**Hand-over after the visit to the power-line contractor**

They carry tools, insulators and cement to towers that no truck reaches, and pay for a helicopter to do it. They want a heavy-lift coaxial quadcopter: four arms, with one rotor above and one below at each tip. We expect to sell 60 a year.

What it must do:
- Lift 100 kg on their sling, which ends in a steel ring of 12 mm bar. The load is dropped on command, and can also be freed by hand with the power off.
- Stay up for 8 minutes with that load.
- Land safely after losing any one motor or one battery.
- Give the pilot a view ahead and straight down, and the true height over scrub.

Where it has to fit:
- Their cleared pads allow 4.5 m across the turning rotors.
- On the road it rides on a trailer, no more than 2.1 m wide and 1.3 m high. One person makes it ready to fly without tools.
- Their permit ends at 250 kg take-off mass, load included.
- Their chargers are for 66.6 V lithium batteries. Crews change these by hand in the field, so nothing they lift out may weigh over 15 kg.

Conditions: rain, dust and rough ground. It must take a 2.5 g landing without the load. Anyone standing beside it must be able to kill all drives at once, and so must the pilot from the ground station.

Money: build cost of EUR 45,000 at most, batteries included, and no more than EUR 10,000 for tooling dedicated to this product.

The designer's answer:

## What 100 kg on a 4.5 m pad asks for

I size on 213 kg at take-off: 100 kg of load and 113 kg of aircraft, packs and cables. That is 2,090 N, or 522 N per arm. At 2,500 rpm I estimate 590 N from an upper rotor and 430 N from the lower one in its wake, so 4,080 N in all, 1.95 times the weight. For strength I load each arm tip with 2 × 590 = 1,180 N.

Rotors of 1,500 mm on a 2,440 mm wheelbase sweep 3,940 mm. Neighbouring discs clear by 2,440/√2 − 1,500 = 225 mm.

## Choices that shape the aircraft

| Question | Taken | Alternative | Why it loses |
|---|---|---|---|
| Rotor size | 1.5 m | 1.7 m, about 12 % less hover power | Sweeps 4.42 m; with the folds moved out to suit, it stows at about 2.1 m and uses up the trailer |
| Stowing | Arms fold down | Arms fold sideways | An upright hinge pin gives thrust no closing lever, so a latch must hold the joint in flight |
| Centre frame | Welded aluminium tube and sheet | Carbon plates with clamped tubes | A clamp at every strut, leg and brace |
| Outer arms | Drawn aluminium tube | Carbon tube | Lighter and stiffer but dearer; the 250 kg permit leaves room for metal |
| Drive | Motor on the rotor's shaft | Small motor and belt | Eight belts and tensioners in dust |
| Energy | Two 11 kg packs | One 22 kg pack | Over the 15 kg lift, and one fault ends the flight |

## Arms that thrust holds shut

The fold stands 652 mm from the centre and 568 mm from the rotor axis. Its hinge pin lies 50 mm under the arm's axis, so thrust presses the upper faces together. The moment is 1,180 N × 0.568 m = 670 N m. Over about 100 mm from pin to upper faces the pin takes 6.7 kN, which puts 6,700/(2 × 16 × 10) = 21 MPa on its two bronze bushes.

The latch only has to hold the arm's own weight. About 13 kg of outer arm makes 64 N m, or 0.64 kN per g at the hook; 2.5 g makes 1.6 kN. A lever cam that goes past centre draws the hook up with an estimated 1.8 kN, and an eccentric pin sets that draw.

The arm swings down 84.6° until a heel stops it. With the arm's axis at 825 mm, the hanging motors clear the ground by about 120 mm. With the blades swung inboard by 60° and strapped, the aircraft is about 1.83 m across.

## Carrying thrust past the welds

Welding softens 6061 to about 115 MPa proof strength. Where the strut meets the root tube, 478 mm out, the moment is 1,180 × 0.742 = 876 N m. The 70 × 4 mm tube sees 68 MPa there; a 1.5 mm wall would see 162 MPa and yield. The outer tube is unwelded 7075, so 1.5 mm holds the static load: 526 N m at the fold's mouth gives 97 MPa; tripled at the bolt hole, still under about 450 MPa proof strength. Fatigue there and at the welds must be worked out.

Four struts take the thrust down to a frame of box beams. The sling hangs there from a 10 mm pin through two lugs, with 15 mm between them for the 12 mm ring. Under 981 N the pin rubs on both the ring and its bushes, so at a friction of 0.25 it takes 2 × 0.25 × 981 = 490 N to pull; the actuator gives 1,000 N and has a hand wheel.

## Motors that serve upright and hanging

| | Needed | Available |
|---|---|---|
| Hover torque | 35 × 522/1,020 = 18 N m at 1,790 rpm | 22 N m rated |
| Full thrust | 33 to 37 N m at 2,500 rpm | 40 N m peak, 8 % over an estimate: to be measured |
| Speed | 2,500 rpm | 46 rpm/V × 66.6 V = 3,060 rpm unloaded; loaded on a low pack, to be worked out |
| One rotor lost | 522 N from its partner, about 31 N m | 590 N; above the rated torque, so for landing only |

One motor design serves both places. The 6004 bearing at the bell sits between a shoulder and a circlip, so it takes axial load either way; the other floats. Each rotor axis leans 2°, and each pair opens toward the tail.

The blades fold on 10 mm shoulder screws. At 2,500 rpm a 0.28 kg blade with its centre of mass about 0.33 m out pulls 0.28 × 0.33 × 262² = 6.3 kN, or 40 MPa in double shear.

## Two packs, two paths

Hover takes 530 A. Each pack has its own socket, 600 A contactor and 95 mm² pair to copper busbars in the deck, so either path can carry hover above 35,300/600 = 59 V; whether one pack holds that must be worked out. Each controller has a 200 A fuse and a 25 mm² pair inside the arm. The leads lie in the root tube in loose turns that pull straight as the arm folds.

The stop button has two poles, one per contactor coil; the radio's cut-off opens the same coils.

That button is on the bay, behind a 225 mm gap between two discs, so nobody can reach it while the rotors turn. Eight wireless stop buttons, collared against knocks, therefore come with the aircraft, on stands to be set 3 m from the pad's middle. They work the radio's cut-off through the ground station. It acts on a press only; a lost signal from them warns the pilot and leaves the rotors turning. Open: a press in flight drops the aircraft, and a button without signal can't stop it on the ground. The cut-off must tell flight from ground, so that it ignores these buttons in the air and acts on their lost signal on the ground.

## Making 60 a year without dies

| Pieces | Material | Process | What it asks of the shape |
|---|---|---|---|
| Beams, legs, struts, posts, root tubes | 6061-T6 | Sawn, coped, drilled, welded | Straight lengths, vents in closed tubes |
| Skids | 6061-T6 | Tube bending | One plane, one 100 mm radius |
| Deck, bay panels, brackets | 5052-H32 | Laser, some bent | Flat blanks, few bends |
| Fold halves, hubs, latches | 7075-T6 | Turned, milled | Cutter radii in pockets |
| Outer arm tubes | 7075-T6 | Sawn, reamed | Bonded, never welded |
| Motor mounts, saddles | 6061-T6 | Milled | Open windows |
| Stator carriers, bells | 6061-T6 | Turned, milled | Seats on one axis |
| Shafts, pins, lock levers | 42CrMo4 | Turned or milled | Ground bearing seats |
| Busbars | Copper | Laser, tinned | Flat 6 mm plate |
| Canopy | ASA | Thermoformed | Draft, one-sided tool |
| Cap, mounts of altimeter and fixed camera, pole cover | PA12 | Powder printed | No tool |

Bought: stators, magnet rings, bearings, blades, controllers, packs, sockets, contactors, gimbal camera, fixed camera, radar altimeter, actuator, flight controller, radio, converters, and the wireless stop buttons with their stands.

## Building and reaching things again

Weld the frame in a jig and coat it. Fit the bay, then the root halves of the folds. Build each outer arm with its motors and pin it on. Then come busbars, avionics deck, canopy and packs.

Once its hub is off, a motor comes off its mount by four screws reached through its bell; its leads unplug behind the controller. The motor fuses lie under a hatch beneath the flight controller's tray. The canopy's leads have slack to lift it 300 mm.

## Check against the brief

| Target | Verdict |
|---|---|
| 100 kg, ring, release | Met by ratings: 1,000 N against 490 N, 15 mm gap; by hand: to be tested, as the wheel's effort isn't rated |
| 8 min loaded | To be tested: 6.53 kWh / 35.3 kW = 11.1 min, 8.9 with a fifth kept back |
| One motor lost | To be tested: 590 N against 522 N; yaw balance must be worked out first |
| One pack lost | To be tested: 530 A on a 600 A path |
| View and height | Ahead: met in the middle; beyond 10° to each side the lower blades pass edge-on at about the camera's height; unless the buyer finds that enough, the camera must move. Straight down: met by a small fixed camera under the front brace, as that brace crosses the gimbal camera's picture 49 mm ahead of its middle. The fixed camera hangs beside the altimeter, level with its underside, and no part of the aircraft is lower but the skids and the legs' lower ends, 320 mm or more to its side; the radio takes both pictures. Height over scrub: to be tested, by radar altimeter |
| 4.5 m pad | Met, 3.94 m |
| Trailer 2.1 × 1.3 m | Met, 1.83 m wide, 1.12 m to the aerial tips |
| One person, no tools | To be tested: each arm is about 13 kg to lift, and eight stop buttons are to be set out round the pad |
| 250 kg | Met, 213 kg |
| 66.6 V, 15 kg packs | Met, 11 kg each |
| 2.5 g landing | To be tested: estimated 3 g, with no spring in the gear |
| Rain, dust, rough ground | To be tested: drains, gaskets, sealed bearings; 140 mm under the altimeter |
| Stop | By radio: to be tested, once the contactors' breaking current is specified for 1,400 A. Beside the aircraft: to be tested, once the cut-off tells flight from ground, by the eight buttons round the pad. They clear the discs by 3 − 3.94/2 = 1.03 m, and halfway between two stands a button is 3 × sin 22.5° = 1.15 m away |
| Cost | Not costed; welded frame, metal arms and one forming tool serve it. Build and tooling, weld jig included, must be priced against EUR 45,000 and EUR 10,000 |

Weak spots, all open:
- **Vibration.** Missed: I estimate the arms' first bending at 17 to 20 Hz, close to the rotors' 22 Hz in empty hover. Resonance could crack an arm in flight, so its stiffness must be set clear of every rotor speed from empty to fully loaded hover, part loads included, and proved by a shake test. Loaded hover is at 1,790/60 = 30 Hz. To reach 36 Hz takes (36/18.5)² = 3.8 times the stiffness, so the tubes' diameter, the folds and the mounts have to be worked out for it.
- **Mass.** The budget without load was 96 kg, and the pieces and cables add up to 113 kg. Stiffer arms add more, so parts must be lightened and the flight time summed again.
- **Packs.** 11 kg needs semi-solid cells; ordinary ones would break the 15 kg limit. Their maker must confirm 265 A from each, and 530 A from one alone.
- **Arm leads.** Folding uses up to 67 mm of slack. Turns of 330° in the root tube would hold 69 mm, only 2 mm to spare; the full turn each way holds an estimated 81 mm, 14 mm to spare. A strained lead can short or part in flight, so this must be proved by folding a built arm.
- **Blade roots.** Their washers are picked by hand for each root. Closer tolerances must end that.

## Arms that may shake with their rotors

The model that follows still lacks arms stiff enough to stay clear of the rotors' speeds, the wireless stop buttons and the blade straps. They hold up the aircraft's release.

design.py (build123d, millimetres) builds the pieces and their assembly, and ends with product, the parts list, where each made piece names the folder of its shop programs. Its other words: bodies: what moves as one, the first standing still; joins: how the copies of a body hold; joints: a tree, each at 0 in the pose drawn; stops: copies that meet at the end of a range; springs: their two ends; cables: drawn only; order: each copy with the way it comes from, and how far; show: about six seconds of the product at work; carries: the load of its use; yearly: how many are made in a year; spec: the ratings, loads, sizes and flows of such a product; drives: what moves each axis; tools: tool points with their payload; balances: it walks, flies, swims or balances. Part 1 of 4:

FILE: design.py
"""Heavy-lift coaxial quadcopter: a welded centre frame, four arms that fold down, eight direct-drive rotors."""

import functools
import math

from build123d import *


CUT = Mode.SUBTRACT
SIDES = (1, -1)
CORNERS = ((1, -1), (1, 1), (-1, 1), (-1, -1))
CLEAR = {3: 3.4, 4: 4.5, 5: 5.5, 6: 6.6, 8: 9}  # ISO 273 clearance holes
PITCH = {3: 0.5, 4: 0.7, 5: 0.8, 6: 1, 8: 1.25}
LEAD_IN = 0.5
SHEET = 2
CLINCH_HOLE, STANDOFF_HOLE = 5.4, 4.2  # M4 clinch nut; M3 clinch nut and standoff
RIVET_D, RIVET_HEAD, RIVET_L, RIVET_THREAD = 6, 7, 11, 6  # M4 rivet nut with a small countersunk head
WASHER_T, CONE_WASHER_T, FEED_WASHER_T, WIDE_WASHER_T = 1.6, 1.5, 2, 1.2  # ISO 7089 M8, DIN 6796 M6 and M8, ISO 7093 M5
VENT_D = 4  # lets the air out of welded tubes

# Layout; the nose faces -y
WHEELBASE, ARM_Z = 2440, 825
ARM_R = WHEELBASE / 2
ARM_ANGLES = (-45, 45, 135, 225)
CANT = 2  # each pair of rotor planes opens toward the tail
CANT_SIDES = (1, 1, -1, -1)
ROTOR_D = 1500
ROTOR_ANGLES = (91.5, 90, 91.5, 90)

# Deck
DECK, DECK_CORNER, DECK_Z, DECK_H = 610, 55, 780, 105
CORNER_R = (DECK - DECK_CORNER) / math.sqrt(2)
CORNER_W, CORNER_EDGE = DECK_CORNER * math.sqrt(2), 8
RIM_L, RIM_FLANGE = DECK - 2 * (DECK_CORNER + CORNER_EDGE), 24
CANOPY_SCREW_X, CANOPY_SCREW_Y, RIM_HANDS = (170, -150), 288, (1, 1, -1, 1)  # the front rim is turned over, so that the canopy fits one way only
GUIDE_D, GUIDE_WALL = 10, 1.5  # leads each canopy screw up from under the deck
DRAIN_D, DRAIN_R = 4, (178, 300)  # drains and breathers inside and outside the bulkheads
FLOOR_INSET = 5
BULKHEAD_R, BULKHEAD_T, BULKHEAD_H, BULKHEAD_FLANGE = 190, 3, 100, 26
TONGUE_Z = (5, 88)
DECK_SCREW_R, DECK_SCREW_Y = 207, 110
TOP_DECK_Z, TOP_DECK_R, TOP_DECK_TIP = DECK_Z + BULKHEAD_H, 216, 262
WELD_GAP = 0.3

# Lower frame and landing gear
BEAM, BEAM_WALL, BEAM_L, BEAM_X, BEAM_TOP = 70, 2.5, 556, 230, 505
BEAM_Z, BEAM_BOTTOM = BEAM_TOP - BEAM / 2, BEAM_TOP - BEAM
CROSS_W, CROSS_WALL, LOAD_WALL, CROSS_L = 40, 2, 2.5, 2 * BEAM_X - BEAM
STRUT, STRUT_WALL, STRUT_R, STRUT_LEAN = 40, 2, 329, 25
SKID_D, SKID_WALL, SKID_X, SKID_BEND_R = 32, 2, 467, 100
SKID_MIDDLE, SKID_RISE, SKID_RAMP, SKID_HEEL, SKID_TOE, SKID_TOE_L = 200, 47, 25, 525, 30, 92
LEG_D, LEG_WALL, LEG_TOP_Y, LEG_FOOT_Y = 30, 3, 205, 430
BRACE_D, BRACE_WALL, BRACE_Z = 28, 1.5, 195
LEG_TOP, LEG_FOOT = Vector(BEAM_X, LEG_TOP_Y, BEAM_BOTTOM), Vector(SKID_X, LEG_FOOT_Y, SKID_D / 2)
LEG_WAY, LEG_L = (LEG_TOP - LEG_FOOT).normalized(), (LEG_TOP - LEG_FOOT).length
BRACE_END = LEG_FOOT + LEG_WAY * ((BRACE_Z - LEG_FOOT.Z) / LEG_WAY.Z)
TUBE_VENT = 60

# Battery bay
BAY_X, BAY_Y, BAY_Z, BAY_TOP = 254, 198, BEAM_TOP + SHEET, DECK_Z - SHEET
POST, POST_WALL = 20, 3
POST_X, POST_Y = BAY_X - POST / 2, BAY_Y - POST / 2
POST_END_HOLES, POST_SIDE_HOLES = (160, 240), (50, 110, 220)
WALL_GAP, WALL_LIFT, WALL_APRON, APRON_SCREW_Z, APRON_SCREW_X = 6, 15, 491, 497, (-140, -50, 50, 140)
MESH, MESH_PITCH, MESH_R, MESH_X, MESH_Z, MESH_GRID = 23, 33, 3, 46, 540, (6, 7)
GATE_H, GATE_T, GATE_END, GATE_MESH_Y, GATE_GRID = 130, 4, 174, 38, (4, 3)
GATE_Z = BAY_Z + WALL_GAP
GATE_GAP, SOCKET_WALL_PLAY = 2, 0.4  # to the bay walls' lips, which the gate swings past and which locate the socket wall
HINGE_X, HINGE_Y, HINGE_LEAF_Y, GATE_SWING = -259.5, 179.5, 164, 100
BOLT_X, BOLT_D, BOLT_LIFT, BOLT_SCREWS = -274, 8, 12, (25, 75)
STRIKE_W, STRIKE_X, STRIKE_RAMP, STRIKE_ANGLE = 32, -286, 18, 30  # the floor's tongue, whose ramp lifts the bolt
PACK_L, PACK_W, PACK_H, PACK_X, PACK_Y = 415, 166, 190, -249.5, 89
RAIL_L, RAIL_W, RAIL_STEM, RAIL_H, RAIL_X, RAIL_SCREWS = 400, 40, 28, 8, -40, (-130, 20, 170)
RAIL_PLAY, RAIL_NOSE, RAIL_TIP, GROOVE_FLARE = 0.4, 40, 18, 3
BEARER_L, BEARER_W, BEARER_H, BEARER_WALL = 256, 80, 30, 2  # the socket beam, which is the packs' end stop
BEARER_X, BEARER_TOP = PACK_X + PACK_L + BEARER_W / 2, BAY_Z + BEARER_H
SOCKET_Z, SOCKET_W, SOCKET_SCREW, SOCKET_POLE, SOCKET_RIB = 560, 68, (30, 28), 20, 2
CONTACTOR_Y, CONTACTOR_D, CONTACTOR_SCREW, CONTACTOR_POLE, FOOT_T = 28, 52, 33, 15, 5
POLE_H, POLE_D, POLE_PAD, POLE_TAP = 64, 22, 4, 12
POLE_Z = BEARER_TOP + POLE_H
COVER_L, COVER_X, COVER_H, COVER_SKIRT, COVER_T = 260, (-32, 36), 19, 3, 2
STOP_Z, KEY_Z, STOP_HOLE = 690, 645, 22.5  # IEC 60947-5-1 panel holes
HOLDER_YS, HOLDER_Z, HOLDER_L, FUSE_HOLE = (85, -85, 30), 650, 38, 12.5  # panel fuse holders
BAY_LEAD = (182, -143)

# Camera, altimeter and load release
SHELF_Z, SHELF_T, SHELF_W, SHELF_L, SHELF_H, SHELF_SLOT = 700, 3, 64, 112, 62, 26
CAMERA_Y, CAMERA_Z, CAMERA_D, CAMERA_SCREW = -285, 653, 76, 24
SHELF_SCREW_X, SHELF_SCREW_Z = 20, 742
CLAMP_W, CLAMP_L, CLAMP_H, CLAMP_SCREW, CLAMP_GAP = 20, 54, 19, 21, 0.5
ALTIMETER, ALTIMETER_SCREW, HOLDER_T, HOLDER_PILOT = (48, 58, 36), (17, 21), 4, 3.2
VIEW_X = -60  # the fixed camera, which looks straight down beside the altimeter
INSERT_HOLE, INSERT_DEPTH = 5, 10
LUG_T, LUG_X, LUG_R, LUG_DROP, LUG_HOLE, LUG_PLAY = 8, 12, 16, 35, 14, 0.4
RELEASE_D, RELEASE_TIP, RELEASE_L, RELEASE_STROKE = 10, -20, 50, 30
RELEASE_Z = BEAM_BOTTOM - LUG_DROP
ACTUATOR_X, ACTUATOR_L, ACTUATOR_W, ACTUATOR_PLATE = 66, 110, 36, 3
ACTUATOR_SCREWS = [(x, s * 11) for x in (ACTUATOR_X - 8, ACTUATOR_X + ACTUATOR_L + 8) for s in SIDES]

# Canopy
GASKET_T, GASKET_GAP, RING_GAP = 5, 3.2, 3.5  # each foam is squeezed by about a third, to its gap
GASKET_W, STOP_BOSS = 24, 11
CANOPY_Z = DECK_Z + DECK_H + GASKET_GAP
CANOPY_H, CANOPY_T, CANOPY_DRAFT = 138, 2.4, 10
SIDE_VAULT, CORNER_VAULT = (303, 135, 205), (390, 176, 255)  # half width at the foot and at the top, radius
BEAD_X, BEAD_R, BEAD_H, BEAD_RISES = 44, 15, 5, (34, 52, 71)  # the rises are angles up the vault
WHIP_X, WHIP_SEAT, WHIP_SEAT_R, WHIP_L = 266, 52, 17, 180
STUB_R, STUB_SEAT, STUB_SEAT_R, STUB_D, STUB_H = 350, 44, 22, 22, 42
BLOCK_L, BLOCK_H, BLOCK_EDGE, BLOCK_HOLE, BLOCK_DEPTH, AERIAL_HOLE = 40, 22, 7, 6, 14, 8.5
RING_D, RING_BORE, RING_T = 254, 234, 17
RING_H = RING_GAP + RING_T
CAP_D, CAP_H, CAP_WALL, CAP_DISH_D, CAP_DISH, CAP_SCREW_R = 250, 17, 2.5, 140, 1.5, 95
ROOF_Z = CANOPY_Z + CANOPY_H
BOARD_T, LIGHT_BOARD_D, LIGHT_BOARD_BORE, LIGHT_SOCKET_Y = 1.6, 226, 150, 86
COMPASS_SCREW, ROOF_LEAD_Y, ROOF_LEAD_D = 25, 58, 10

# Arms
TUBE_D, ROOT_WALL, ARM_WALL, BOND_GAP = 70, 4, 1.5, 0.2
SOCKET_D = TUBE_D + 2 * BOND_GAP  # for drawn tube to EN 754-7, within 0.2 on its diameter
TUBE_END_GAP = 1  # each tube ends short of its socket's floor, so that the bolt alone places it
FITTED_D, TUBE_GRIP, MOUNT_GRIP = 8, 80, 90  # ISO 7379 bolts in reamed holes clock each bonded socket to a tenth of a degree
SIZES_SHOULDER = {8: (6, 11, 13, 5.5, 4), 10: (8, 13, 16, 7, 5)}  # thread and its length, head and its height, key
FOLD_R, FOLD_L, FOLD_SOCKET, FOLD_BORE, MOUTH_R, FOLD_BOLT = 652, 122, 110, 56, 4, 92
FOLD_NECK, FOLD_FLAT, FOLD_TAPER, FOLD_CREST, FOLD_SWELL = 38.5, 39, 104, 22, 72
FOLD_RIB, FOLD_RIB_T, CHEEK_IN = 50, 8, 27
RECESS, RECESS_R, RECESS_DEPTH = ((26, 19), (88, 19), (26, 52)), 5.5, 6.5
PIN_D, PIN_Z, KNUCKLE, KNUCKLE_R, HEEL, KNUCKLE_BACK = 10, 50, 10, 10.8, 12, 17
FOLD_H, FOLD_END = PIN_Z + KNUCKLE, HEEL + 1
PIN_FIT, PIN_HEAD_D, PIN_HEAD, PIN_THREAD = 0.05, 15, 3, 13
BUSH_D, BUSH_L, BUSH_FLANGE_D, BUSH_FLANGE, KNUCKLE_Y = 12, 16, 18, 1, 25.8
FOLD_ANGLE = math.degrees(math.asin((PIN_Z - FOLD_FLAT) / math.hypot(HEEL, KNUCKLE)) + math.atan2(KNUCKLE, HEEL))
SEAL_BORE, SEAL_CORD, SEAL_GROOVE, SEAL_DEPTH = 66, 2.5, 3.4, 2.1  # O-ring 66 x 2.5
LATCH_X, LATCH_W, LATCH_TAIL, TAIL_RISE, LATCH_SPRING, LATCH_SEAT = 16, 53.4, 33, 3, 21, 8
CAM_R, CAM_THROW, UNDERCUT, OVER_CENTRE = 8.5, 1.5, 15, 8  # the last two are degrees
LEVER_L, LEVER_W, LEVER_HEEL, LEVER_ANGLE = 90, 10, 14, 125
ADJUST, JOURNALS = 0.4, (11, 9)  # the latch pin's eccentricity, and its seats at head and nut
JOURNAL_Z = PIN_Z - ADJUST  # under the hook's pivot, so that turning the pin also rocks the hook tighter on its foot
SPRING_D, SPRING_WIRE, SPRING_FREE, SPRING_SEAT_D, SPRING_SEAT = 9, 0.9, 25, 10, 1.5
PIN_RISE = PIN_Z - FOLD_FLAT
SPRING_L = PIN_RISE + LATCH_SEAT + SPRING_SEAT
LATCH_ANGLE = math.degrees(math.asin(PIN_RISE / math.hypot(LATCH_TAIL, TAIL_RISE)) + math.atan2(TAIL_RISE, LATCH_TAIL))
ROOT_FROM, ROOT_TO = BULKHEAD_R - 3, FOLD_R - FOLD_L + FOLD_SOCKET - TUBE_END_GAP
SADDLE_R, SADDLE_L, SADDLE_Y, SADDLE_H, SADDLE_PAD, SADDLE_EAR, SADDLE_WAIST = 1000, 64, 56, 46, 19, 10, 36
SADDLE_SCREW_X, SADDLE_SCREW_Z, SADDLE_SEAT, ESC_SCREW_X, ESC_TAP, COUNTERBORE = 20, 40.5, 9, 25, 16, 10
WINDOW_D = 32  # cable way behind each controller
ESC_FROM, ESC_COVER, ESC_FINS, ESC_TO, ESC_H, ESC_T, ESC_CASE, ESC_STEP, LAMP_L = -88, -74, -34, 78, 62, 38, 22, 3, 20
PLUG_IN, PLUG_OUT, PLUG_GRIP, POWER_PLUG_D, POWER_PLUG_FLAT, PHASE_PLUG_D = 10, 12, 0.02, 30, 1, 9
POWER_PINS, THROTTLE_PIN, PHASE_PINS = ((-6, 5.5), (-6, -5.5)), (-1.5, 12), ((6.5, 9), (10.5, 0), (6.5, -9))
MOUNT, MOUNT_H, MOUNT_WALL, MOUNT_PLATE, MOUNT_BOSS, MOUNT_END, MOUNT_R = 88, 78, 5, 9, 3, 4, 6.5
MOUNT_WINDOW_L, MOUNT_WINDOW_H, MOUNT_WINDOW_Z = 54, 27, 46.5
MOUNT_DRAIN_D, MOUNT_DRAIN_Z = 3, 31  # empty a hanging arm
PILOT_DRAIN_D, PILOT_DRAIN_Z, PILOT_DRAIN_L = 4, MOUNT_H - MOUNT_PLATE / 2, 21  # empty the pilot bore over the lower motor's bearing, whichever plate is down
ARM_FROM, ARM_TO = FOLD_R + FOLD_L - FOLD_SOCKET + TUBE_END_GAP, ARM_R + MOUNT / 2 + MOUNT_BOSS - MOUNT_END - TUBE_END_GAP
LEAD_R, GROMMET_HOLE, FEED_GROMMET_HOLE, WIDE_GROMMET_HOLE, GROMMET_LIP = 61, 20, 24, 50, 1.5

# Motors
PILOT_D, PILOT_H, MOTOR_PCD = 50, 3, 72
CARRIER_D, CARRIER_CONE, CARRIER_RIM, CARRIER_H, CARRIER_FLOOR, CARRIER_STEP_D = 156, 16, 19, 54, 6, 105
POCKET_IN, POCKET_OUT, POCKET_RIB, POCKET_R = 25, 46.5, 4, 8.5
FINS, FIN_SLOT, FIN_ROOT, LEAD_SLOT = 20, 12, 59, 16
POCKET_DRAIN_Z, POCKET_DRAIN_SLOT = 8.5, 2  # each pocket drains into that slot between the fins
BEARING_BORE, BEARING_D, BEARING_W, BEARING_SHOULDER = 20, 42, 12, 37  # 6004 2RS, C3 clearance
CLIP_Z, CLIP_T, CLIP_BORE, CLIP_GROOVE_D, CLIP_GROOVE, FLOAT = 49, 1.75, 36, 44.5, 1.85, 1  # DIN 472 42 x 1.75 holds the bearing at the bell; the other floats
STATOR_BORE, STATOR_D, STATOR_Z, STATOR_H, WINDING, SLOTS, POLES = 100, 144, 26, 28, 5.5, 36, 42
RING_OUT, RING_Z, RING_TOP, AIR_GAP, MAGNET_T, GLUE_GAP = 158, 22, 58, 0.6, 3.4, 0.04
BELL_D, BELL_Z, BELL_ROOF, BELL_TOP, BOSS_D, HUB_Z = 162, 50, 65, 68, 52, 81
BELL_VENTS, BELL_VENT_D = 24, 5
DRIVER_HOLE, BELL_SINK = 13, 9.4  # the motor's screws go in through the bell's roof
FLANGE_D, FLANGE_Z, COLLAR_D, SPIGOT_D, SPIGOT_TOP, SHAFT_TAP, HUB_PCD = 46, 57, 25, 14, 90, 20, 34
SHAFT_END = 1 - PILOT_H
HUB_W, YOKE_T, HUB_PLATE_T, HUB_BLOCK, HUB_FILLET, PIVOT_R = 46, 10, 8, 59, 2, 52
ROOT_W, ROOT_T, ROOT_L, BLADE_WASHER_D, BLADE_WASHER_T = 44, 14, 26, 40, 2
HUB_GAP = ROOT_T + 2 * BLADE_WASHER_T
BLADE_Z = HUB_Z + YOKE_T + HUB_GAP / 2
BLADE_SWING = 180 - math.degrees(math.asin(ROOT_W / 2 / math.hypot(PIVOT_R - HUB_BLOCK / 2, HUB_W / 2)) + math.atan2(HUB_W / 2, PIVOT_R - HUB_BLOCK / 2))
# radius, width ahead of and behind the span line, thickness, pitch angle
BLADE_ROWS = ((110, 24, 28, 14, 7), (155, 29, 50, 13, 17), (210, 33, 66, 12, 20), (290, 33, 62, 10, 18), (380, 30, 52, 8, 15), (480, 27, 41, 7, 12),
              (580, 22, 31, 5, 10), (670, 18, 22, 4, 8), (725, 15, 16, 3, 7), (ROTOR_D / 2, 7, 8, 2, 7))
CAMBER, WAKE_PITCH = 0.04, 1  # share of the chord; degrees more for the lower blades, which work in the upper ones' wake

# Power distribution and avionics
INSULATOR_FROM, INSULATOR_TO, INSULATOR_W, INSULATOR_H, INSULATOR_TAP, INSULATOR_SCREWS = 47, 142, 22, 20, 11, (78, 130)
BAR_T, BAR_Z = 6, DECK_Z + INSULATOR_H
PLUS_D, PLUS_BORE, PLUS_FIX, PLUS_TAP, PLUS_FEED = 130, 52, 55, (50, 13), (0, 38)
MINUS_D, MINUS_BORE, MINUS_FIX, MINUS_TAP, MINUS_FEED = 228, 184, 103, (102, 12), (32, 98)
FUSE_H, PALM_T, LUG_L, LUG_BARREL = 10, 2.5, 30, 10.5
FEED_PALM, FEED_PALM_T, FEED_BARREL, FEED_REACH, FEED_DROP = 24, 4, 20, 27, 20
FEED_NUT_HOLE, FEED_NUT_SHANK, FEED_NUT_H = 10, 2, 6.5  # M8 knurled press nut under each feed
FUSE_EYE, FUSE_FLANGE = 8.4, 3
RISER_X, SIGNAL_R = 200, 150
AVIONICS_Z = TOP_DECK_Z + SHEET
HATCH_D = 136  # over the motors' fuses
TRAY_L, TRAY_W, DAMPER_X, DAMPER_Y, DAMPER_H, PILOT_SCREW = 140, 108, 62, 46, 12, 35
HUB_BOARD_L, HUB_BOARD_W, HUB_BOARD_Y, STANDOFF_L = 150, 76, 120, 8
HUB_BOARD_HOLES = [(x, y) for x in (-70, 0, 70) for y in (-33, 33)]
HUB_SOCKETS = {**{f"throttle {k + 1}": (x, -22) for k, x in enumerate((14, 28, 56, 42, -42, -56, -28, -14))},
               "supply": (58, 14), "release": (32, 14), "altimeter": (10, 14), "camera": (-10, 14), "light": (-30, 14), "pack 1": (44, 0), "pack 2": (58, 0), "pilot": (-16, -4)}
ARMING_L, ARMING_W, ARMING_BOARDS = 64, 40, ((138, 68), (138, -68))
ARMING_HOLES = [(x * (ARMING_L / 2 - 4), y * (ARMING_W / 2 - 4)) for x, y in CORNERS]
ARMING_SOCKETS = {"supply": (-16, 11), "stop": (-1, 11), "coil": (16, 11), "radio": (-5, -12)}
UNITS = {"Radio": (90, 60, 24), "Receiver": (70, 50, 16), "Converter": (70, 36, 20)}
RADIO_Y, RECEIVER_X, MAIN_CONVERTER_Y, CONVERTER_X, CONVERTER_Y, UNIT_EAR = -125, -150, 190, 125, 24, 6
SIZES_SCREW = {"ISO4762": {3: (5.5, 3, 2.5), 4: (7, 4, 3), 5: (8.5, 5, 4), 6: (10, 6, 5), 8: (13, 8, 6)},
               "ISO7380": {3: (5.7, 1.65, 2), 4: (7.6, 2.2, 2.5), 6: (10.5, 3.3, 4), 8: (14, 4.4, 5)}, "ISO10642": {4: (8.96, 2.48, 2.5)}}
SIZES_NUT = {4: (7, 3.2, 5), 6: (10, 5.2, 7), 8: (13, 6.8, 9.2)}
SIDE = Plane.XZ  # sketches on it read x to the right and z up, and rise toward -y


def outline(points, plane=Plane.XY):
    with BuildSketch(plane) as sketch:
        Polygon(*points, align=None)
    return sketch.sketch


def discs(points, d, plane=Plane.XY):
    with BuildSketch(plane) as sketch:
        with Locations(*points):
            Circle(d / 2)
    return sketch.sketch


def spin(points, mode=Mode.ADD):
    """Revolves (radius, z) points about z."""
    revolve(outline(points, SIDE), Axis.Z, mode=mode)


def block(x, y, z, mode=Mode.ADD):
    """A box between three pairs of coordinates."""
    with Locations((min(x), min(y), min(z))):
        Box(abs(x[1] - x[0]), abs(y[1] - y[0]), abs(z[1] - z[0]), align=Align.MIN, mode=mode)


def sleeve(bore, d, z0, z1, mode=Mode.ADD):
    spin([(bore / 2, z0), (d / 2, z0), (d / 2, z1), (bore / 2, z1)], mode)


def drill(points, d, plane=Plane.XY, depth=None):
    """Holes square to a plane: right through, or from the plane down to a depth."""
    extrude(discs(points, d, plane), amount=-depth if depth else 1000, both=not depth, mode=CUT)


def rivet_holes(points, plane, wall):
    """Countersunk holes for rivet nuts, through the wall under a plane."""
    with Locations(*[plane.location * Pos(*p) for p in points]):
        CounterSinkHole(RIVET_D / 2, RIVET_HEAD / 2, wall + LEAD_IN, 90)


def tap(points, d, plane, depth):
    """Blind tapped holes, drilled five pitches deeper than the thread."""
    drill(points, d, plane, depth)
    drill(points, d - PITCH[d], plane, depth + 5 * PITCH[d])


def polar(radius, angle):
    return Vector(radius, 0).rotate(Axis.Z, angle)


def circle_of(count, radius, first=0):
    return [(radius * math.cos(math.radians(first + 360 * k / count)), radius * math.sin(math.radians(first + 360 * k / count))) for k in range(count)]


def four_ways(points, first=0):
    return [tuple(Vector(*p).rotate(Axis.Z, first + 90 * k))[:2] for k in range(4) for p in points]


def mirrored(x, y):
    return [(x, y), (x, -y)]


def round_tube(d, wall, x):
    with BuildSketch(Plane.YZ.offset(x)) as sketch:
        Circle(d / 2)
        Circle(d / 2 - wall, mode=CUT)
    return sketch.sketch


def box_tube(w, h, wall, plane):
    with BuildSketch(plane) as sketch:
        Rectangle(w, h)
        Rectangle(w - 2 * wall, h - 2 * wall, mode=CUT)
    return sketch.sketch


def octagon(inset):
    """The deck's outline, set in all round."""
    half, corner = DECK / 2 - inset, DECK_CORNER - inset * (2 - math.sqrt(2))
    return four_ways([(half, corner - half), (half, half - corner)])


def folded(points, t, plane):
    """The section of a bent sheet, from the corners of its outer face; the metal lies to their left."""
    ways = [(Vector(*b) - Vector(*a)).normalized() for a, b in zip(points, points[1:])]
    left = [Vector(-w.Y, w.X) for w in ways]
    inner = [Vector(*p) + n * t for p, n in zip(points, [left[0], *((a + b) / (1 + a.dot(b)) for a, b in zip(left, left[1:])), left[-1]])]
    with BuildSketch(plane) as sketch:
        Polygon(*points, *inner[::-1], align=None)
        for corners, radius in ((inner[1:-1], t), (points[1:-1], 2 * t)):
            fillet([sketch.vertices().sort_by_distance(Vector(c))[0] for c in corners], radius)
    return sketch.sketch


def perforated(panel, cells):
    """A panel's sketch with a rounded square window in each cell."""
    with BuildSketch() as window:
        RectangleRounded(MESH, MESH, MESH_R)
    return Face(panel.face().outer_wire(), [*panel.face().inner_wires(), *(Pos(*cell) * window.wire() for cell in cells)])


def grid(columns, rows):
    return [(x, y) for x in columns for y in rows]


def steps(first, count):
    return [first + MESH_PITCH * k for k in range(count)]


def both_sides(values):
    return [s * v for s in SIDES for v in values]


# ---------------------------------------------------------------- welded frame

def make_side_beam():
    with BuildPart() as part:
        extrude(box_tube(BEAM, BEAM, BEAM_WALL, Plane.YZ), amount=BEAM_L / 2, both=True)
        drill([(0, 0)], VENT_D, Plane.XY, BEAM)
    return part.part


def make_beam_cap():
    with BuildPart() as part:
        with BuildSketch():
            RectangleRounded(BEAM - SHEET, BEAM - SHEET, 1)
        extrude(amount=SHEET)
    return part.part


def make_cross_beam():
    with BuildPart() as part:
        extrude(box_tube(CROSS_W, BEAM, CROSS_WALL, Plane.YZ), amount=CROSS_L / 2, both=True)
        rivet_holes([(x, APRON_SCREW_Z - BEAM_Z) for x in APRON_SCREW_X], SIDE.offset(CROSS_W / 2), CROSS_WALL)
    return part.part


def make_load_beam():
    with BuildPart() as part:
        extrude(box_tube(CROSS_W, BEAM, LOAD_WALL, Plane.YZ), amount=CROSS_L / 2, both=True)
        rivet_holes(ACTUATOR_SCREWS, Plane.XY.rotated((180, 0, 0)).offset(BEAM / 2), LOAD_WALL)
    return part.part


SOCKET_FEET = [(x * SOCKET_SCREW[0], y * SOCKET_SCREW[1]) for x, y in CORNERS]
CONTACTOR_FEET = [(s * CONTACTOR_SCREW, 0) for s in SIDES]
BEARER_HOLES = [(x, s * centre + y) for centre, feet in ((PACK_Y, SOCKET_FEET), (CONTACTOR_Y, CONTACTOR_FEET)) for s in SIDES for x, y in feet]


def make_socket_beam():
    with BuildPart() as part:
        extrude(box_tube(BEARER_W, BEARER_H, BEARER_WALL, SIDE), amount=BEARER_L / 2, both=True)
        rivet_holes(BEARER_HOLES, Plane.XY.offset(BEARER_H / 2), BEARER_WALL)
    return part.part


def make_load_lug():
    with BuildPart() as part:
        with BuildSketch():
            Circle(LUG_R)
            Rectangle(2 * LUG_R, LUG_DROP, align=(Align.CENTER, Align.MIN))
            Circle(LUG_HOLE / 2, mode=CUT)
        extrude(amount=LUG_T)
    return part.part


def leg_plane(sx, sy):
    """A leg's own frame: x runs up it from the skid's axis, which lies in its xz plane."""
    way = Vector(sx * LEG_WAY.X, sy * LEG_WAY.Y, LEG_WAY.Z)
    return Plane((sx * LEG_FOOT.X, sy * LEG_FOOT.Y, LEG_FOOT.Z), x_dir=way, z_dir=Vector(0, sy, 0) - way * (sy * way.Y))


def leg_ends(hand):
    """The skid's direction and the beam's underside, in the leg's own frame."""
    plane = leg_plane(hand, 1)
    own = lambda v: Vector(v.dot(plane.x_dir), v.dot(plane.y_dir), v.dot(plane.z_dir))
    return own(Vector(0, 1, 0)), own(Vector(0, 0, 1))


def leg(hand):
    skid, up = leg_ends(hand)
    with BuildPart() as part:
        extrude(round_tube(LEG_D, LEG_WALL, -LEG_D), amount=LEG_L + 2 * LEG_D)
        split(bisect_by=Plane((LEG_L, 0, 0), z_dir=-up))
        split(bisect_by=Plane((0, 0, 0), z_dir=Vector(0, 1, 0).cross(skid)))
        drill([(0, 0)], SKID_D, Plane((0, 0, 0), z_dir=skid))
        drill([(TUBE_VENT, 0)], VENT_D, Plane.XY, LEG_D)
    return part.part


def make_right_hand_leg():
    return leg(1)


def make_left_hand_leg():
    return leg(-1)


def make_brace():
    with BuildPart() as part:
        extrude(round_tube(BRACE_D, BRACE_WALL, 0), amount=BRACE_END.X + BRACE_D, both=True)
        for s in SIDES:
            end, way = Vector(s * BRACE_END.X, 0, 0), Vector(s * LEG_WAY.X, LEG_WAY.Y, LEG_WAY.Z)
            split(bisect_by=Plane(end, z_dir=way * (s * way.X) - Vector(s, 0, 0)))
            drill([(0, 0)], LEG_D, Plane(end, z_dir=way))
        drill([(BRACE_END.X - TUBE_VENT, 0)], VENT_D, Plane.XY, BRACE_D)
    return part.part


def skid_corners():
    """The corners of the skid's centre line, as (y, z) from the front toe to the rear one."""
    half = [(SKID_MIDDLE, SKID_RISE), (SKID_MIDDLE + SKID_RISE / math.tan(math.radians(SKID_RAMP)), 0), (SKID_HEEL, 0),
            (SKID_HEEL + SKID_TOE_L * math.cos(math.radians(SKID_TOE)), SKID_TOE_L * math.sin(math.radians(SKID_TOE)))]
    return [(-y, z) for y, z in half[::-1]] + half


def make_skid():
    with BuildPart() as part:
        with BuildLine(Plane.YZ) as path:
            FilletPolyline(*skid_corners(), radius=SKID_BEND_R)
        toe = Vector(0, *skid_corners()[0])
        with BuildSketch(Plane(toe, z_dir=Vector(0, *skid_corners()[1]) - toe)):
            Circle(SKID_D / 2)
            Circle(SKID_D / 2 - SKID_WALL, mode=CUT)
        sweep(path=path.wire())
    return part.part


STRUT_AT = Pos(STRUT_R, 0, BEAM_TOP - ARM_Z) * Rot(0, STRUT_LEAN - 90, 0)
STRUT_L = (ARM_Z - BEAM_TOP) / math.cos(math.radians(STRUT_LEAN))


def make_strut():
    arm = Plane(STRUT_AT.inverse())
    with BuildPart() as part:
        extrude(box_tube(STRUT, STRUT, STRUT_WALL, Plane.YZ.offset(-STRUT)), amount=STRUT_L + 2 * STRUT)
        split(bisect_by=arm.offset(BEAM_TOP - ARM_Z))
        split(bisect_by=arm, keep=Keep.BOTTOM)
        drill([(0, 0)], TUBE_D, Plane(arm.origin, z_dir=arm.x_dir))
        drill([(TUBE_VENT, 0)], VENT_D, Plane.XY.offset(STRUT), STRUT)
    return part.part


def make_post():
    with BuildPart() as part:
        extrude(box_tube(POST, POST, POST_WALL, Plane.XY), amount=BAY_TOP - BAY_Z)
        for k, heights in enumerate(2 * (POST_END_HOLES, POST_SIDE_HOLES)):
            rivet_holes([(0, z) for z in heights], SIDE.rotated((0, 0, 90 * k)).offset(POST / 2), POST_WALL)
    return part.part


RAIL_HOLES = [(RAIL_X + x, s * PACK_Y) for s in SIDES for x in RAIL_SCREWS]


def bay_floor_flat(tip):
    """The floor with its tongue running straight out to x = tip."""
    with BuildSketch() as sketch:
        Rectangle(2 * BAY_X, 2 * BAY_Y)
        Rectangle(-tip, STRIKE_W, align=(Align.MAX, Align.CENTER))
        with Locations(*[(-10, y) for y in both_sides((PACK_Y - 44, PACK_Y + 44))]):
            RectangleRounded(330, 36, 10, mode=CUT)
        for points, d in ((RAIL_HOLES, CLINCH_HOLE), ([(BOLT_X, 0)], BOLT_D + 0.6), ([BAY_LEAD], GROMMET_HOLE)):
            add(discs(points, d), mode=CUT)
    return sketch.sketch


def make_bay_floor():
    root, knee = Vector(BOLT_X - BOLT_D, SHEET), Vector(STRIKE_X, SHEET)
    flat, ramp = bay_floor_flat(root.X), folded([tuple(p)[:2] for p in (root, knee, knee - polar(STRIKE_RAMP, STRIKE_ANGLE))], SHEET, SIDE)
    with BuildPart() as part:
        extrude(flat, amount=SHEET)
        extrude(ramp, amount=STRIKE_W / 2, both=True)
    return part.part


CANOPY_SCREWS = [tuple(Vector(hand * x, CANOPY_SCREW_Y).rotate(Axis.Z, 90 * k))[:2] for k, hand in enumerate(RIM_HANDS) for x in CANOPY_SCREW_X]
INSULATOR_HOLES = four_ways([(r, 0) for r in INSULATOR_SCREWS])
FEED_HOLES = mirrored(MINUS_FEED[0], MINUS_FEED[1] + FEED_REACH)


def make_deck_floor():
    with BuildPart() as part:
        extrude(outline(octagon(FLOOR_INSET)), amount=SHEET)
        drill(INSULATOR_HOLES, CLINCH_HOLE)
        drill(CANOPY_SCREWS, GUIDE_D + WELD_GAP)
        drill(four_ways([(r, 0) for r in DRAIN_R], ARM_ANGLES[0]), DRAIN_D)
        drill(FEED_HOLES, FEED_GROMMET_HOLE)
        drill([(0, 0), (RISER_X, 0)], WIDE_GROMMET_HOLE)
    return part.part


TONGUE_END = (DECK / 2 - SHEET) * math.sqrt(2) - BULKHEAD_R - BULKHEAD_T


def make_bulkhead():
    """Its tongue reaches the middle of the rim, so that the arm's bending passes from one ring to the other as shear."""
    with BuildPart() as part:
        section = folded([(BULKHEAD_FLANGE, BULKHEAD_H), (0, BULKHEAD_H), (0, 0)], BULKHEAD_T, SIDE.offset(BULKHEAD_R))
        extrude(section, amount=2 * BULKHEAD_R + BULKHEAD_T, dir=(0, 1, 0))
        block((0, BULKHEAD_T), (BULKHEAD_R, TONGUE_END), TONGUE_Z)
        drill([(0, ARM_Z - DECK_Z)], TUBE_D + WELD_GAP, Plane.YZ)
        drill(mirrored(DECK_SCREW_R - BULKHEAD_R, DECK_SCREW_Y), CLINCH_HOLE)
    return part.part


def corner_section():
    e, w = CORNER_EDGE / math.sqrt(2), CORNER_W / 2
    return [(0, -w), (0, w), (-e, w + e), (-2 * e, w), (-2 * e, -w), (-e, -w - e)]


def make_corner_block():
    with BuildPart() as part:
        extrude(outline(corner_section()), amount=DECK_H)
        drill([(0, ARM_Z - DECK_Z)], TUBE_D + WELD_GAP, Plane.YZ)
    return part.part


def make_rim():
    with BuildPart() as part:
        extrude(folded([(-RIM_FLANGE, 0), (0, 0), (0, DECK_H), (-RIM_FLANGE, DECK_H)], SHEET, Plane.YZ), amount=RIM_L / 2, both=True)
        drill([(x, CANOPY_SCREW_Y - DECK / 2) for x in CANOPY_SCREW_X], GUIDE_D + WELD_GAP)
    return part.part


def make_screw_guide():
    with BuildPart() as part:
        sleeve(GUIDE_D - 2 * GUIDE_WALL, GUIDE_D, 0, SHEET + DECK_H)
    return part.part


def make_root_tube():
    with BuildPart() as part:
        extrude(round_tube(TUBE_D, ROOT_WALL, 0), amount=ROOT_TO - ROOT_FROM)
        drill([(FOLD_R - FOLD_BOLT - ROOT_FROM, 0)], FITTED_D)
    return part.part


# ---------------------------------------------------------------- battery bay; the panels' y is the height above the ground

WALL_HOLES = [(s * POST_X, BAY_Z + z) for s in SIDES for z in POST_END_HOLES] + [(x, APRON_SCREW_Z) for x in APRON_SCREW_X]
SHELF_HOLES = [(s * SHELF_SCREW_X, SHELF_SCREW_Z) for s in SIDES]
SOCKET_WALL_HOLES = [(s * POST_Y, BAY_Z + z) for s in SIDES for z in POST_SIDE_HOLES]
SWITCH_HOLES = [(0, STOP_Z), (0, KEY_Z)]
FUSE_HOLES = [(y, HOLDER_Z) for y in HOLDER_YS]
GATE_HOLES = [(HINGE_LEAF_Y, BAY_Z + z) for z in POST_SIDE_HOLES[:2]] + [(0, GATE_Z + z) for z in BOLT_SCREWS]


WALL_CELLS = grid(both_sides(steps(MESH_X, MESH_GRID[0])), steps(MESH_Z, MESH_GRID[1]))
SOCKET_WALL_CELLS = [(y, z) for y, z in grid(both_sides(steps(MESH_PITCH / 2, 5)), steps(MESH_Z, MESH_GRID[1])) if z > STOP_Z + MESH_PITCH or abs(y) > PACK_Y + 50]
GATE_CELLS = grid(both_sides(steps(GATE_MESH_Y, GATE_GRID[0])), steps(MESH_Z, GATE_GRID[1]))


def make_bay_wall():
    x, apron, top = BAY_X + SHEET, CROSS_L / 2 - WALL_GAP, BAY_TOP - WALL_LIFT - 1
    with BuildSketch() as panel:
        Polygon((-apron, WALL_APRON), (apron, WALL_APRON), (apron, GATE_Z), (x, GATE_Z), (x, top), (-x, top), (-x, GATE_Z), (-apron, GATE_Z), align=None)
        fillet(panel.vertices(), MESH_R)
        add(discs(WALL_HOLES + SHELF_HOLES, CLEAR[4]), mode=CUT)
        add(discs([(0, SHELF_SCREW_Z)], GROMMET_HOLE), mode=CUT)
    with BuildPart() as part:
        extrude(perforated(panel, WALL_CELLS), amount=SHEET, dir=(0, 0, 1), clean=False)
    return part.part


def make_socket_wall():
    with BuildSketch() as panel:
        with Locations((0, (BAY_Z + BAY_TOP) / 2)):
            RectangleRounded(2 * (BAY_Y - SOCKET_WALL_PLAY), BAY_TOP - BAY_Z - 2 * WALL_GAP, MESH_R)
        add(discs(SOCKET_WALL_HOLES, CLEAR[4]), mode=CUT)
        add(discs(SWITCH_HOLES, STOP_HOLE), mode=CUT)
        add(discs(FUSE_HOLES, FUSE_HOLE), mode=CUT)
    with BuildPart() as part:
        extrude(perforated(panel, SOCKET_WALL_CELLS), amount=SHEET, dir=(0, 0, 1))
    return part.part


def make_gate():
    free_end = GATE_GAP - BAY_Y
    with BuildSketch() as panel:
        with Locations(((GATE_END + free_end) / 2, GATE_Z + GATE_H / 2)):
            RectangleRounded(GATE_END - free_end, GATE_H, MESH_R)
        add(discs(GATE_HOLES, CLEAR[4]), mode=CUT)
    with BuildPart() as part:
        extrude(perforated(panel, GATE_CELLS), amount=GATE_T, dir=(0, 0, 1))
    return part.part


PAD_L, PAD_W, PAD_T, PAD_Z = 90, 14, 6, GATE_Z + 8  # EPDM sponge, ASTM D1056 2A2: about 25 N on each pack


def make_gate_pad():
    with BuildPart() as part:
        with BuildSketch():
            RectangleRounded(PAD_L, PAD_W, MESH_R)
        extrude(amount=PAD_T)
    return part.part


def rail_section(play=0):
    w, stem, neck, h = RAIL_W / 2 + play, RAIL_STEM / 2 + play, RAIL_H / 2 - play, RAIL_H + play
    return [(-stem, 0), (stem, 0), (stem, neck), (w, neck), (w, h), (-w, h), (-w, neck), (-stem, neck)]


RAIL_SINK = 12


def rail_nose(side):
    """The wedge that comes off one side of the rail's outer end."""
    return [(-RAIL_L / 2, side * RAIL_TIP / 2), (RAIL_NOSE - RAIL_L / 2, side * RAIL_W / 2), (-RAIL_L / 2, side * RAIL_W / 2)]


def make_pack_rail():
    with BuildPart() as part:
        extrude(outline(rail_section(), Plane.YZ), amount=RAIL_L / 2, both=True)
        for s in SIDES:
            extrude(outline(rail_nose(s)), amount=RAIL_H, both=True, mode=CUT)
        with Locations(*[(x, 0, RAIL_H) for x in RAIL_SCREWS]):
            CounterSinkHole(CLEAR[4] / 2, RAIL_SINK / 2, counter_sink_angle=90)
    return part.part


LINK_L = PACK_Y - CONTACTOR_Y
LINK_HOLES = mirrored(0, LINK_L / 2)
COVER_HOLES = mirrored(SOCKET_RIB, PACK_Y)
BARRELS = mirrored(CONTACTOR_POLE, CONTACTOR_Y + FEED_REACH) + mirrored(SOCKET_POLE, PACK_Y + FEED_REACH)


def make_contactor_link():
    with BuildPart() as part:
        with BuildSketch():
            SlotCenterToCenter(LINK_L, POLE_D, rotation=90)
        extrude(amount=BAR_T)
        drill(LINK_HOLES, CLEAR[8])
    return part.part


def make_pole_cover():
    """Keeps fingers and rain off the poles; it is open toward the socket wall, and slides on round the feed lugs."""
    with BuildPart() as part:
        block(COVER_X, (-COVER_L / 2, COVER_L / 2), (-COVER_SKIRT, COVER_H + COVER_T))
        fillet(part.edges().filter_by(Axis.Z).group_by(Axis.X)[0], 2 * COVER_T)
        block((COVER_X[0] + COVER_T, COVER_X[1]), (COVER_T - COVER_L / 2, COVER_L / 2 - COVER_T), (-COVER_SKIRT, COVER_H), CUT)
        with BuildSketch(Plane.XY.offset(COVER_H)):
            for x, y in BARRELS:
                SlotCenterPoint((COVER_X[1], y), (x, y), FEED_BARREL + 1)
        extrude(amount=COVER_T, mode=CUT)
        drill(COVER_HOLES, CLEAR[4])
    return part.part


SHELF_Y = -BAY_Y - SHEET


def make_camera_bracket():
    with BuildPart() as part:
        extrude(folded([(-SHELF_L, 0), (0, 0), (0, SHELF_H)], SHELF_T, Plane.YZ), amount=SHELF_W / 2, both=True)
        with BuildSketch():
            SlotCenterPoint((0, -SHELF_L), (0, CAMERA_Y - SHELF_Y), SHELF_SLOT)
        extrude(amount=SHELF_T, mode=CUT)
        drill([(s * CAMERA_SCREW, CAMERA_Y - SHELF_Y) for s in SIDES], STANDOFF_HOLE)
        drill([(x, z - SHELF_Z) for x, z in SHELF_HOLES], CLEAR[4], SIDE)
        drill([(0, SHELF_SCREW_Z - SHELF_Z)], GROMMET_HOLE, SIDE)
    return part.part


ALTIMETER_HOLES = [(s * ALTIMETER_SCREW[0], s * ALTIMETER_SCREW[1]) for s in SIDES]


def clamp_section():
    with BuildSketch(Plane.YZ) as sketch:
        with Locations((0, CLAMP_GAP)):
            Rectangle(CLAMP_L, CLAMP_H - CLAMP_GAP, align=(Align.CENTER, Align.MIN))
        fillet(sketch.vertices().group_by(Axis.Y)[-1], 2)
        Circle(BRACE_D / 2, mode=CUT)
    return sketch.sketch


def make_altimeter_clamp():
    with BuildPart() as part:
        extrude(clamp_section(), amount=CLAMP_W / 2, both=True)
        drill(mirrored(0, CLAMP_SCREW), CLEAR[4])
    return part.part


def make_altimeter_holder():
    with BuildPart() as part:
        extrude(clamp_section().rotate(Axis.X, 180), amount=CLAMP_W / 2, both=True)
        with BuildSketch(Plane.XY.offset(-CLAMP_H)):
            RectangleRounded(*ALTIMETER[:2], 6)
        extrude(amount=HOLDER_T)
        drill(mirrored(0, CLAMP_SCREW), HOLDER_PILOT)
        drill(ALTIMETER_HOLES, CLEAR[4])
    return part.part


RELEASE_TAP = 12


def release_pin_profile():
    r = RELEASE_D / 2
    return [(0, 0), (r - 1.5, 0), (r, 2.5), (r, RELEASE_L - LEAD_IN), (r - LEAD_IN, RELEASE_L), (0, RELEASE_L)]


def make_release_pin():
    with BuildPart() as part:
        spin(release_pin_profile())
        drill([(0, 0)], 6, Plane.XY.offset(RELEASE_L), RELEASE_TAP)
        drill([(0, 0)], 5, Plane.XY.offset(RELEASE_L), RELEASE_TAP + 3)
    return part.part


# ---------------------------------------------------------------- power distribution and avionics

PLUS_TAPS, MINUS_TAPS = (four_ways(mirrored(*tap), ARM_ANGLES[0]) for tap in (PLUS_TAP, MINUS_TAP))


def make_insulator():
    with BuildPart() as part:
        with Locations((INSULATOR_FROM, 0, 0)):
            Box(INSULATOR_TO - INSULATOR_FROM, INSULATOR_W, INSULATOR_H, align=(Align.MIN, Align.CENTER, Align.MIN))
        tap([(PLUS_FIX, 0), (MINUS_FIX, 0)], 4, Plane.XY.offset(INSULATOR_H), INSULATOR_TAP)
        drill([(r, 0) for r in INSULATOR_SCREWS], CLEAR[4])
    return part.part


def busbar(d, bore, fix, taps, feed):
    with BuildPart() as part:
        with BuildSketch():
            Circle(d / 2)
            Circle(bore / 2, mode=CUT)
        extrude(amount=BAR_T)
        drill(circle_of(4, fix), CLEAR[4])
        drill(taps, 6)
        drill(mirrored(*feed), FEED_NUT_HOLE)
    return part.part


def make_plus_busbar():
    return busbar(PLUS_D, PLUS_BORE, PLUS_FIX, PLUS_TAPS, PLUS_FEED)


def make_minus_busbar():
    return busbar(MINUS_D, MINUS_BORE, MINUS_FIX, MINUS_TAPS, MINUS_FEED)


DECK_HOLES = four_ways(mirrored(DECK_SCREW_R, DECK_SCREW_Y), ARM_ANGLES[0])
SIGNAL_HOLES = circle_of(4, SIGNAL_R, ARM_ANGLES[0])
DAMPERS = [(x * DAMPER_X, y * DAMPER_Y) for x, y in CORNERS]
STANDOFFS = [(x, HUB_BOARD_Y + y) for x, y in HUB_BOARD_HOLES] + [(x + dx, y + dy) for x, y in ARMING_BOARDS for dx, dy in ARMING_HOLES]
CONVERTERS = mirrored(CONVERTER_X, CONVERTER_Y)
UNIT_SPOTS = [("Radio", (0, RADIO_Y)), ("Receiver", (RECEIVER_X, 0)), *(("Converter", p) for p in [(0, MAIN_CONVERTER_Y), *CONVERTERS])]
UNIT_HOLES = [(x + s * (UNITS[name][0] / 2 + UNIT_EAR), y) for name, (x, y) in UNIT_SPOTS for s in SIDES]


def make_top_deck():
    with BuildPart() as part:
        with BuildSketch() as sketch:
            Rectangle(2 * TOP_DECK_R, 2 * TOP_DECK_R, rotation=45)
            Rectangle(2 * TOP_DECK_TIP, 2 * TOP_DECK_TIP, mode=Mode.INTERSECT)
            fillet(sketch.vertices(), 10)
        extrude(amount=SHEET)
        drill([(0, 0)], HATCH_D)
        drill(DECK_HOLES, CLEAR[4])
        drill(SIGNAL_HOLES, GROMMET_HOLE)
        drill([(RISER_X, 0)], WIDE_GROMMET_HOLE)
        drill(DAMPERS + UNIT_HOLES + STANDOFFS, STANDOFF_HOLE)
    return part.part


def make_tray():
    with BuildPart() as part:
        with BuildSketch():
            RectangleRounded(TRAY_L, TRAY_W, 6)
        extrude(amount=SHEET)
        drill(DAMPERS + [(s * PILOT_SCREW, 0) for s in SIDES], CLEAR[3])
    return part.part


def bare_board(length, width, holes):
    with BuildPart() as part:
        with BuildSketch():
            Rectangle(length, width)
        extrude(amount=BOARD_T)
        drill(holes, 3.2)
    return part.part


def make_hub_board():
    return bare_board(HUB_BOARD_L, HUB_BOARD_W, HUB_BOARD_HOLES)


def make_arming_board():
    return bare_board(ARMING_L, ARMING_W, ARMING_HOLES)


CAP_SCREWS = circle_of(4, CAP_SCREW_R, 45)


def make_light_board():
    with BuildPart() as part:
        with BuildSketch():
            Circle(LIGHT_BOARD_D / 2)
            Circle(LIGHT_BOARD_BORE / 2, mode=CUT)
        extrude(amount=BOARD_T)
        drill(CAP_SCREWS, 4.3)
    return part.part


# ---------------------------------------------------------------- canopy

WHIPS = [(s * WHIP_X, 0) for s in SIDES]
STUBS = [(s * STUB_R / math.sqrt(2), -STUB_R / math.sqrt(2)) for s in SIDES]
COMPASS_HOLES = [(s * COMPASS_SCREW, 0) for s in SIDES]
ROOF_LEADS = [(0, 0), (0, ROOF_LEAD_Y)]


def vault_centre(sizes):
    foot, top, radius = sizes
    a, b = Vector(foot, 0), Vector(top, CANOPY_H)
    return (a + b) / 2 + (b - a).normalized().rotate(Axis.Z, 90) * math.sqrt(radius**2 - (b - a).length**2 / 4)

def vault(sizes, inset, turn, skirt):
    """The section through two opposite faces of the canopy."""
    centre = vault_centre(sizes)
    with BuildSketch(SIDE.rotated((0, 0, turn))) as sketch:
        with Locations((0, -skirt)):
            Rectangle(2 * centre.X, skirt + CANOPY_H - inset, align=(Align.CENTER, Align.MIN))
        with Locations(*[(s * centre.X, centre.Y) for s in SIDES]):
            Circle(sizes[2] - inset)
        with Locations((0, -skirt)):
            Rectangle(2 * DECK, skirt + CANOPY_H - inset, align=(Align.CENTER, Align.MIN), mode=Mode.INTERSECT)
    return sketch.sketch


def dome(inset, skirt):
    with BuildPart() as part:
        for turn in (0, 90, 45, 135):
            extrude(vault(CORNER_VAULT if turn % 90 else SIDE_VAULT, inset, turn, skirt), amount=DECK, both=True, mode=Mode.INTERSECT if turn else Mode.ADD)
    return part.part


def beads(inset):
    """Two round ribs up the canopy's nose, and a bar between them."""
    centre, reach, r = vault_centre(SIDE_VAULT), SIDE_VAULT[2] + BEAD_H - BEAD_R, BEAD_R - inset
    low, bar, high = (Plane((0, -centre.X, centre.Y)).rotated((-rise, 0, 0)) * Pos(0, -reach, 0) for rise in BEAD_RISES)
    with BuildPart() as part:
        for s in SIDES:
            with BuildSketch(Plane(low * Pos(s * BEAD_X, 0, 0))) as section:
                Circle(r)
            revolve(section.sketch, Axis((0, -centre.X, centre.Y), (-1, 0, 0)), BEAD_RISES[2] - BEAD_RISES[0])
            for end, way in ((low, -1), (high, 1)):
                with Locations(end * Pos(s * BEAD_X, 0, 0) * Rot(90 - 90 * way, 0, 0)):
                    Sphere(r, 0, 90, align=(Align.CENTER, Align.CENTER, Align.MIN))
        with Locations(bar * Rot(0, 90, 0)):
            Cylinder(r - LEAD_IN, 2 * BEAD_X)
    return part.part


def canopy_form(inset, skirt):
    """The canopy as a solid, set in from its outer face and carried on below its foot."""
    lean, body, ribs = math.radians(CANOPY_DRAFT), dome(inset, skirt), beads(inset)
    with BuildPart() as part:
        add(body)
        add(ribs)
        for spots, z, r in ((STUBS, STUB_SEAT, STUB_SEAT_R), (WHIPS, WHIP_SEAT, WHIP_SEAT_R)):
            floor = r + inset * math.tan(math.pi / 4 - lean / 2)
            with Locations(*[Location((x, y, z - inset), math.degrees(math.atan2(y, x))) for x, y in spots]):
                Cone(floor, floor + CANOPY_H * math.tan(lean), CANOPY_H, align=(Align.CENTER, Align.CENTER, Align.MIN), mode=CUT)
        if not inset:
            seats = part.faces().filter_by(GeomType.CONE) + part.faces().filter_by(Plane.XY).filter_by_position(Axis.Z, STUB_SEAT - 1, WHIP_SEAT + 1)
            fillet(seats.edges().filter_by(GeomType.CIRCLE, reverse=True), CANOPY_T)
    return part.part


def make_canopy():
    outside, inside = canopy_form(0, 0), canopy_form(CANOPY_T, 5)
    with BuildPart() as part:
        add(outside)
        add(inside, mode=CUT)
        drill(CAP_SCREWS, CLEAR[4])
        drill(WHIPS + STUBS, AERIAL_HOLE)
        drill(COMPASS_HOLES, CLEAR[3])
        drill(ROOF_LEADS, ROOF_LEAD_D)
    return part.part


def make_canopy_block():
    """Its boss passes through the gasket and seats on the screw guide. The blocks are screwed to the deck first, and the canopy is bonded on to them there."""
    with BuildPart() as part:
        extrude(vault(SIDE_VAULT, CANOPY_T + BOND_GAP, 90, 0), amount=BLOCK_L / 2, both=True)
        with Locations((0, CANOPY_SCREW_Y - BLOCK_EDGE, 0)):
            Box(BLOCK_L, DECK, BLOCK_H, align=(Align.CENTER, Align.MIN, Align.MIN), mode=Mode.INTERSECT)
        extrude(discs([(0, CANOPY_SCREW_Y)], STOP_BOSS), amount=-GASKET_GAP)
        drill([(0, CANOPY_SCREW_Y)], BLOCK_HOLE, Plane.XY.offset(BLOCK_DEPTH - GASKET_GAP), BLOCK_DEPTH)
    return part.part


def make_gasket():
    with BuildPart() as part:
        extrude(outline(octagon(2)), amount=GASKET_T)
        extrude(outline(octagon(2 + GASKET_W)), amount=GASKET_T, mode=CUT)
        drill(CANOPY_SCREWS, STOP_BOSS + 1)
    return part.part


def flat_ring(bore, d, t):
    with BuildPart() as part:
        with BuildSketch():
            Circle(d / 2)
            Circle(bore / 2, mode=CUT)
        extrude(amount=t)
    return part.part


def make_light_ring():
    return flat_ring(RING_BORE, RING_D, RING_T)


def make_ring_gasket():
    return flat_ring(RING_BORE, RING_D, GASKET_T)


def make_cap():
    r, top, spigot, dish = CAP_D / 2, RING_H + CAP_H, RING_BORE / 2 - 0.4, CAP_DISH_D / 2
    roof = top - CAP_WALL - CAP_DISH
    with BuildPart() as part:
        spin([(0, top - CAP_DISH), (dish, top - CAP_DISH), (dish + LEAD_IN, top), (r, top), (r, RING_H), (spigot, RING_H), (spigot, RING_H - 3), (spigot - 1, RING_H - 4),
              (spigot - CAP_WALL, RING_H - 4), (spigot - CAP_WALL, RING_H + CAP_WALL), (r - CAP_WALL, RING_H + CAP_WALL), (r - CAP_WALL, top - CAP_WALL),
              (dish + CAP_WALL, top - CAP_WALL), (dish + CAP_WALL, roof), (0, roof)])
        fillet(part.edges().group_by(Axis.Z)[-1].sort_by(SortBy.RADIUS)[-1], 3)
        extrude(discs(CAP_SCREWS, 11, Plane.XY.offset(BOARD_T)), amount=top - CAP_WALL - BOARD_T)
        drill(CAP_SCREWS, INSERT_HOLE, Plane.XY.offset(BOARD_T + INSERT_DEPTH), INSERT_DEPTH)
    return part.part


# ---------------------------------------------------------------- folds; x runs out along the arm from the joint face

def fold_profile():
    """The turned blank of a fold half, as (radius, distance from the joint face)."""
    bore, socket, floor = FOLD_BORE / 2, SOCKET_D / 2, FOLD_L - FOLD_SOCKET
    outside = [(FOLD_SWELL, -FOLD_END), (FOLD_SWELL, FOLD_CREST), (FOLD_NECK, FOLD_TAPER), (FOLD_NECK, FOLD_L - 1), (FOLD_NECK - 1, FOLD_L)]
    inside = [(socket + 1, FOLD_L), (socket, FOLD_L - 1), (socket, floor), (bore + 2, floor), (bore, floor - 2), (bore, -FOLD_END)]
    return outside, inside


def knuckle(side):
    """What stands out past the joint face, round the hinge pin; the arm half's has the heel that stops the fold."""
    with BuildSketch(SIDE) as sketch:
        with Locations((0, -PIN_Z)):
            Circle(KNUCKLE_R)
            if side > 0:
                Polygon((0, 0), (-KNUCKLE_R, 0), (-HEEL, -KNUCKLE), (0, -KNUCKLE), align=None)
            Rectangle(4 * HEEL, 2 * KNUCKLE, mode=Mode.INTERSECT)
    return sketch.sketch


def recesses(side):
    """The pockets in a cheek, above and below its rib."""
    with BuildSketch() as sketch:
        for s in SIDES:
            Polygon(*[(side * x, s * z) for x, z in RECESS], align=None)
        fillet(sketch.vertices(), RECESS_R)
    return sketch.sketch


def fold_half(side):
    """What both halves share; the socket lies toward side."""
    with BuildPart() as part:
        revolve(outline([(side * x, r) for r, x in sum(fold_profile(), [])]), Axis.X)
        with BuildSketch(Plane.YZ):
            Rectangle(2 * FOLD_FLAT, 2 * FOLD_H)
            Rectangle(2 * FOLD_RIB, FOLD_RIB_T)
        extrude(amount=side * FOLD_L, mode=Mode.INTERSECT)
        with Locations((0, 0, FOLD_FLAT + FOLD_H / 2)):
            Box(2 * FOLD_L, 2 * CHEEK_IN, FOLD_H, mode=CUT)
        for s in SIDES:
            with BuildSketch(SIDE.offset(s * FOLD_FLAT)):
                add(recesses(side))
            extrude(amount=RECESS_DEPTH, both=True, mode=CUT)
        fillet(part.edges().filter_by(GeomType.CIRCLE).filter_by(lambda e: abs(2 * e.radius - FOLD_BORE) < 0.01 and abs(e.center().X) < 0.01), MOUTH_R)
        drill([(side * FOLD_BOLT, 0)], FITTED_D)
    return part.part


def make_root_fold():
    half, ear = fold_half(-1), knuckle(-1)
    with BuildPart() as part:
        add(half)
        extrude(ear, amount=FOLD_FLAT, both=True)
        with Locations((0, 0, -FOLD_FLAT - FOLD_H / 2)):
            Box(2 * FOLD_L, 2 * CHEEK_IN, FOLD_H, mode=CUT)
        with BuildSketch(Plane.YZ):
            Circle((SEAL_BORE + SEAL_CORD + SEAL_GROOVE) / 2)
            Circle((SEAL_BORE + SEAL_CORD - SEAL_GROOVE) / 2, mode=CUT)
        extrude(amount=-SEAL_DEPTH, mode=CUT)
        drill([(0, -PIN_Z), (-LATCH_X, PIN_Z)], PIN_D, SIDE)
    return part.part


NOTCH_R, CHANNEL_R = 5.5, 8.5
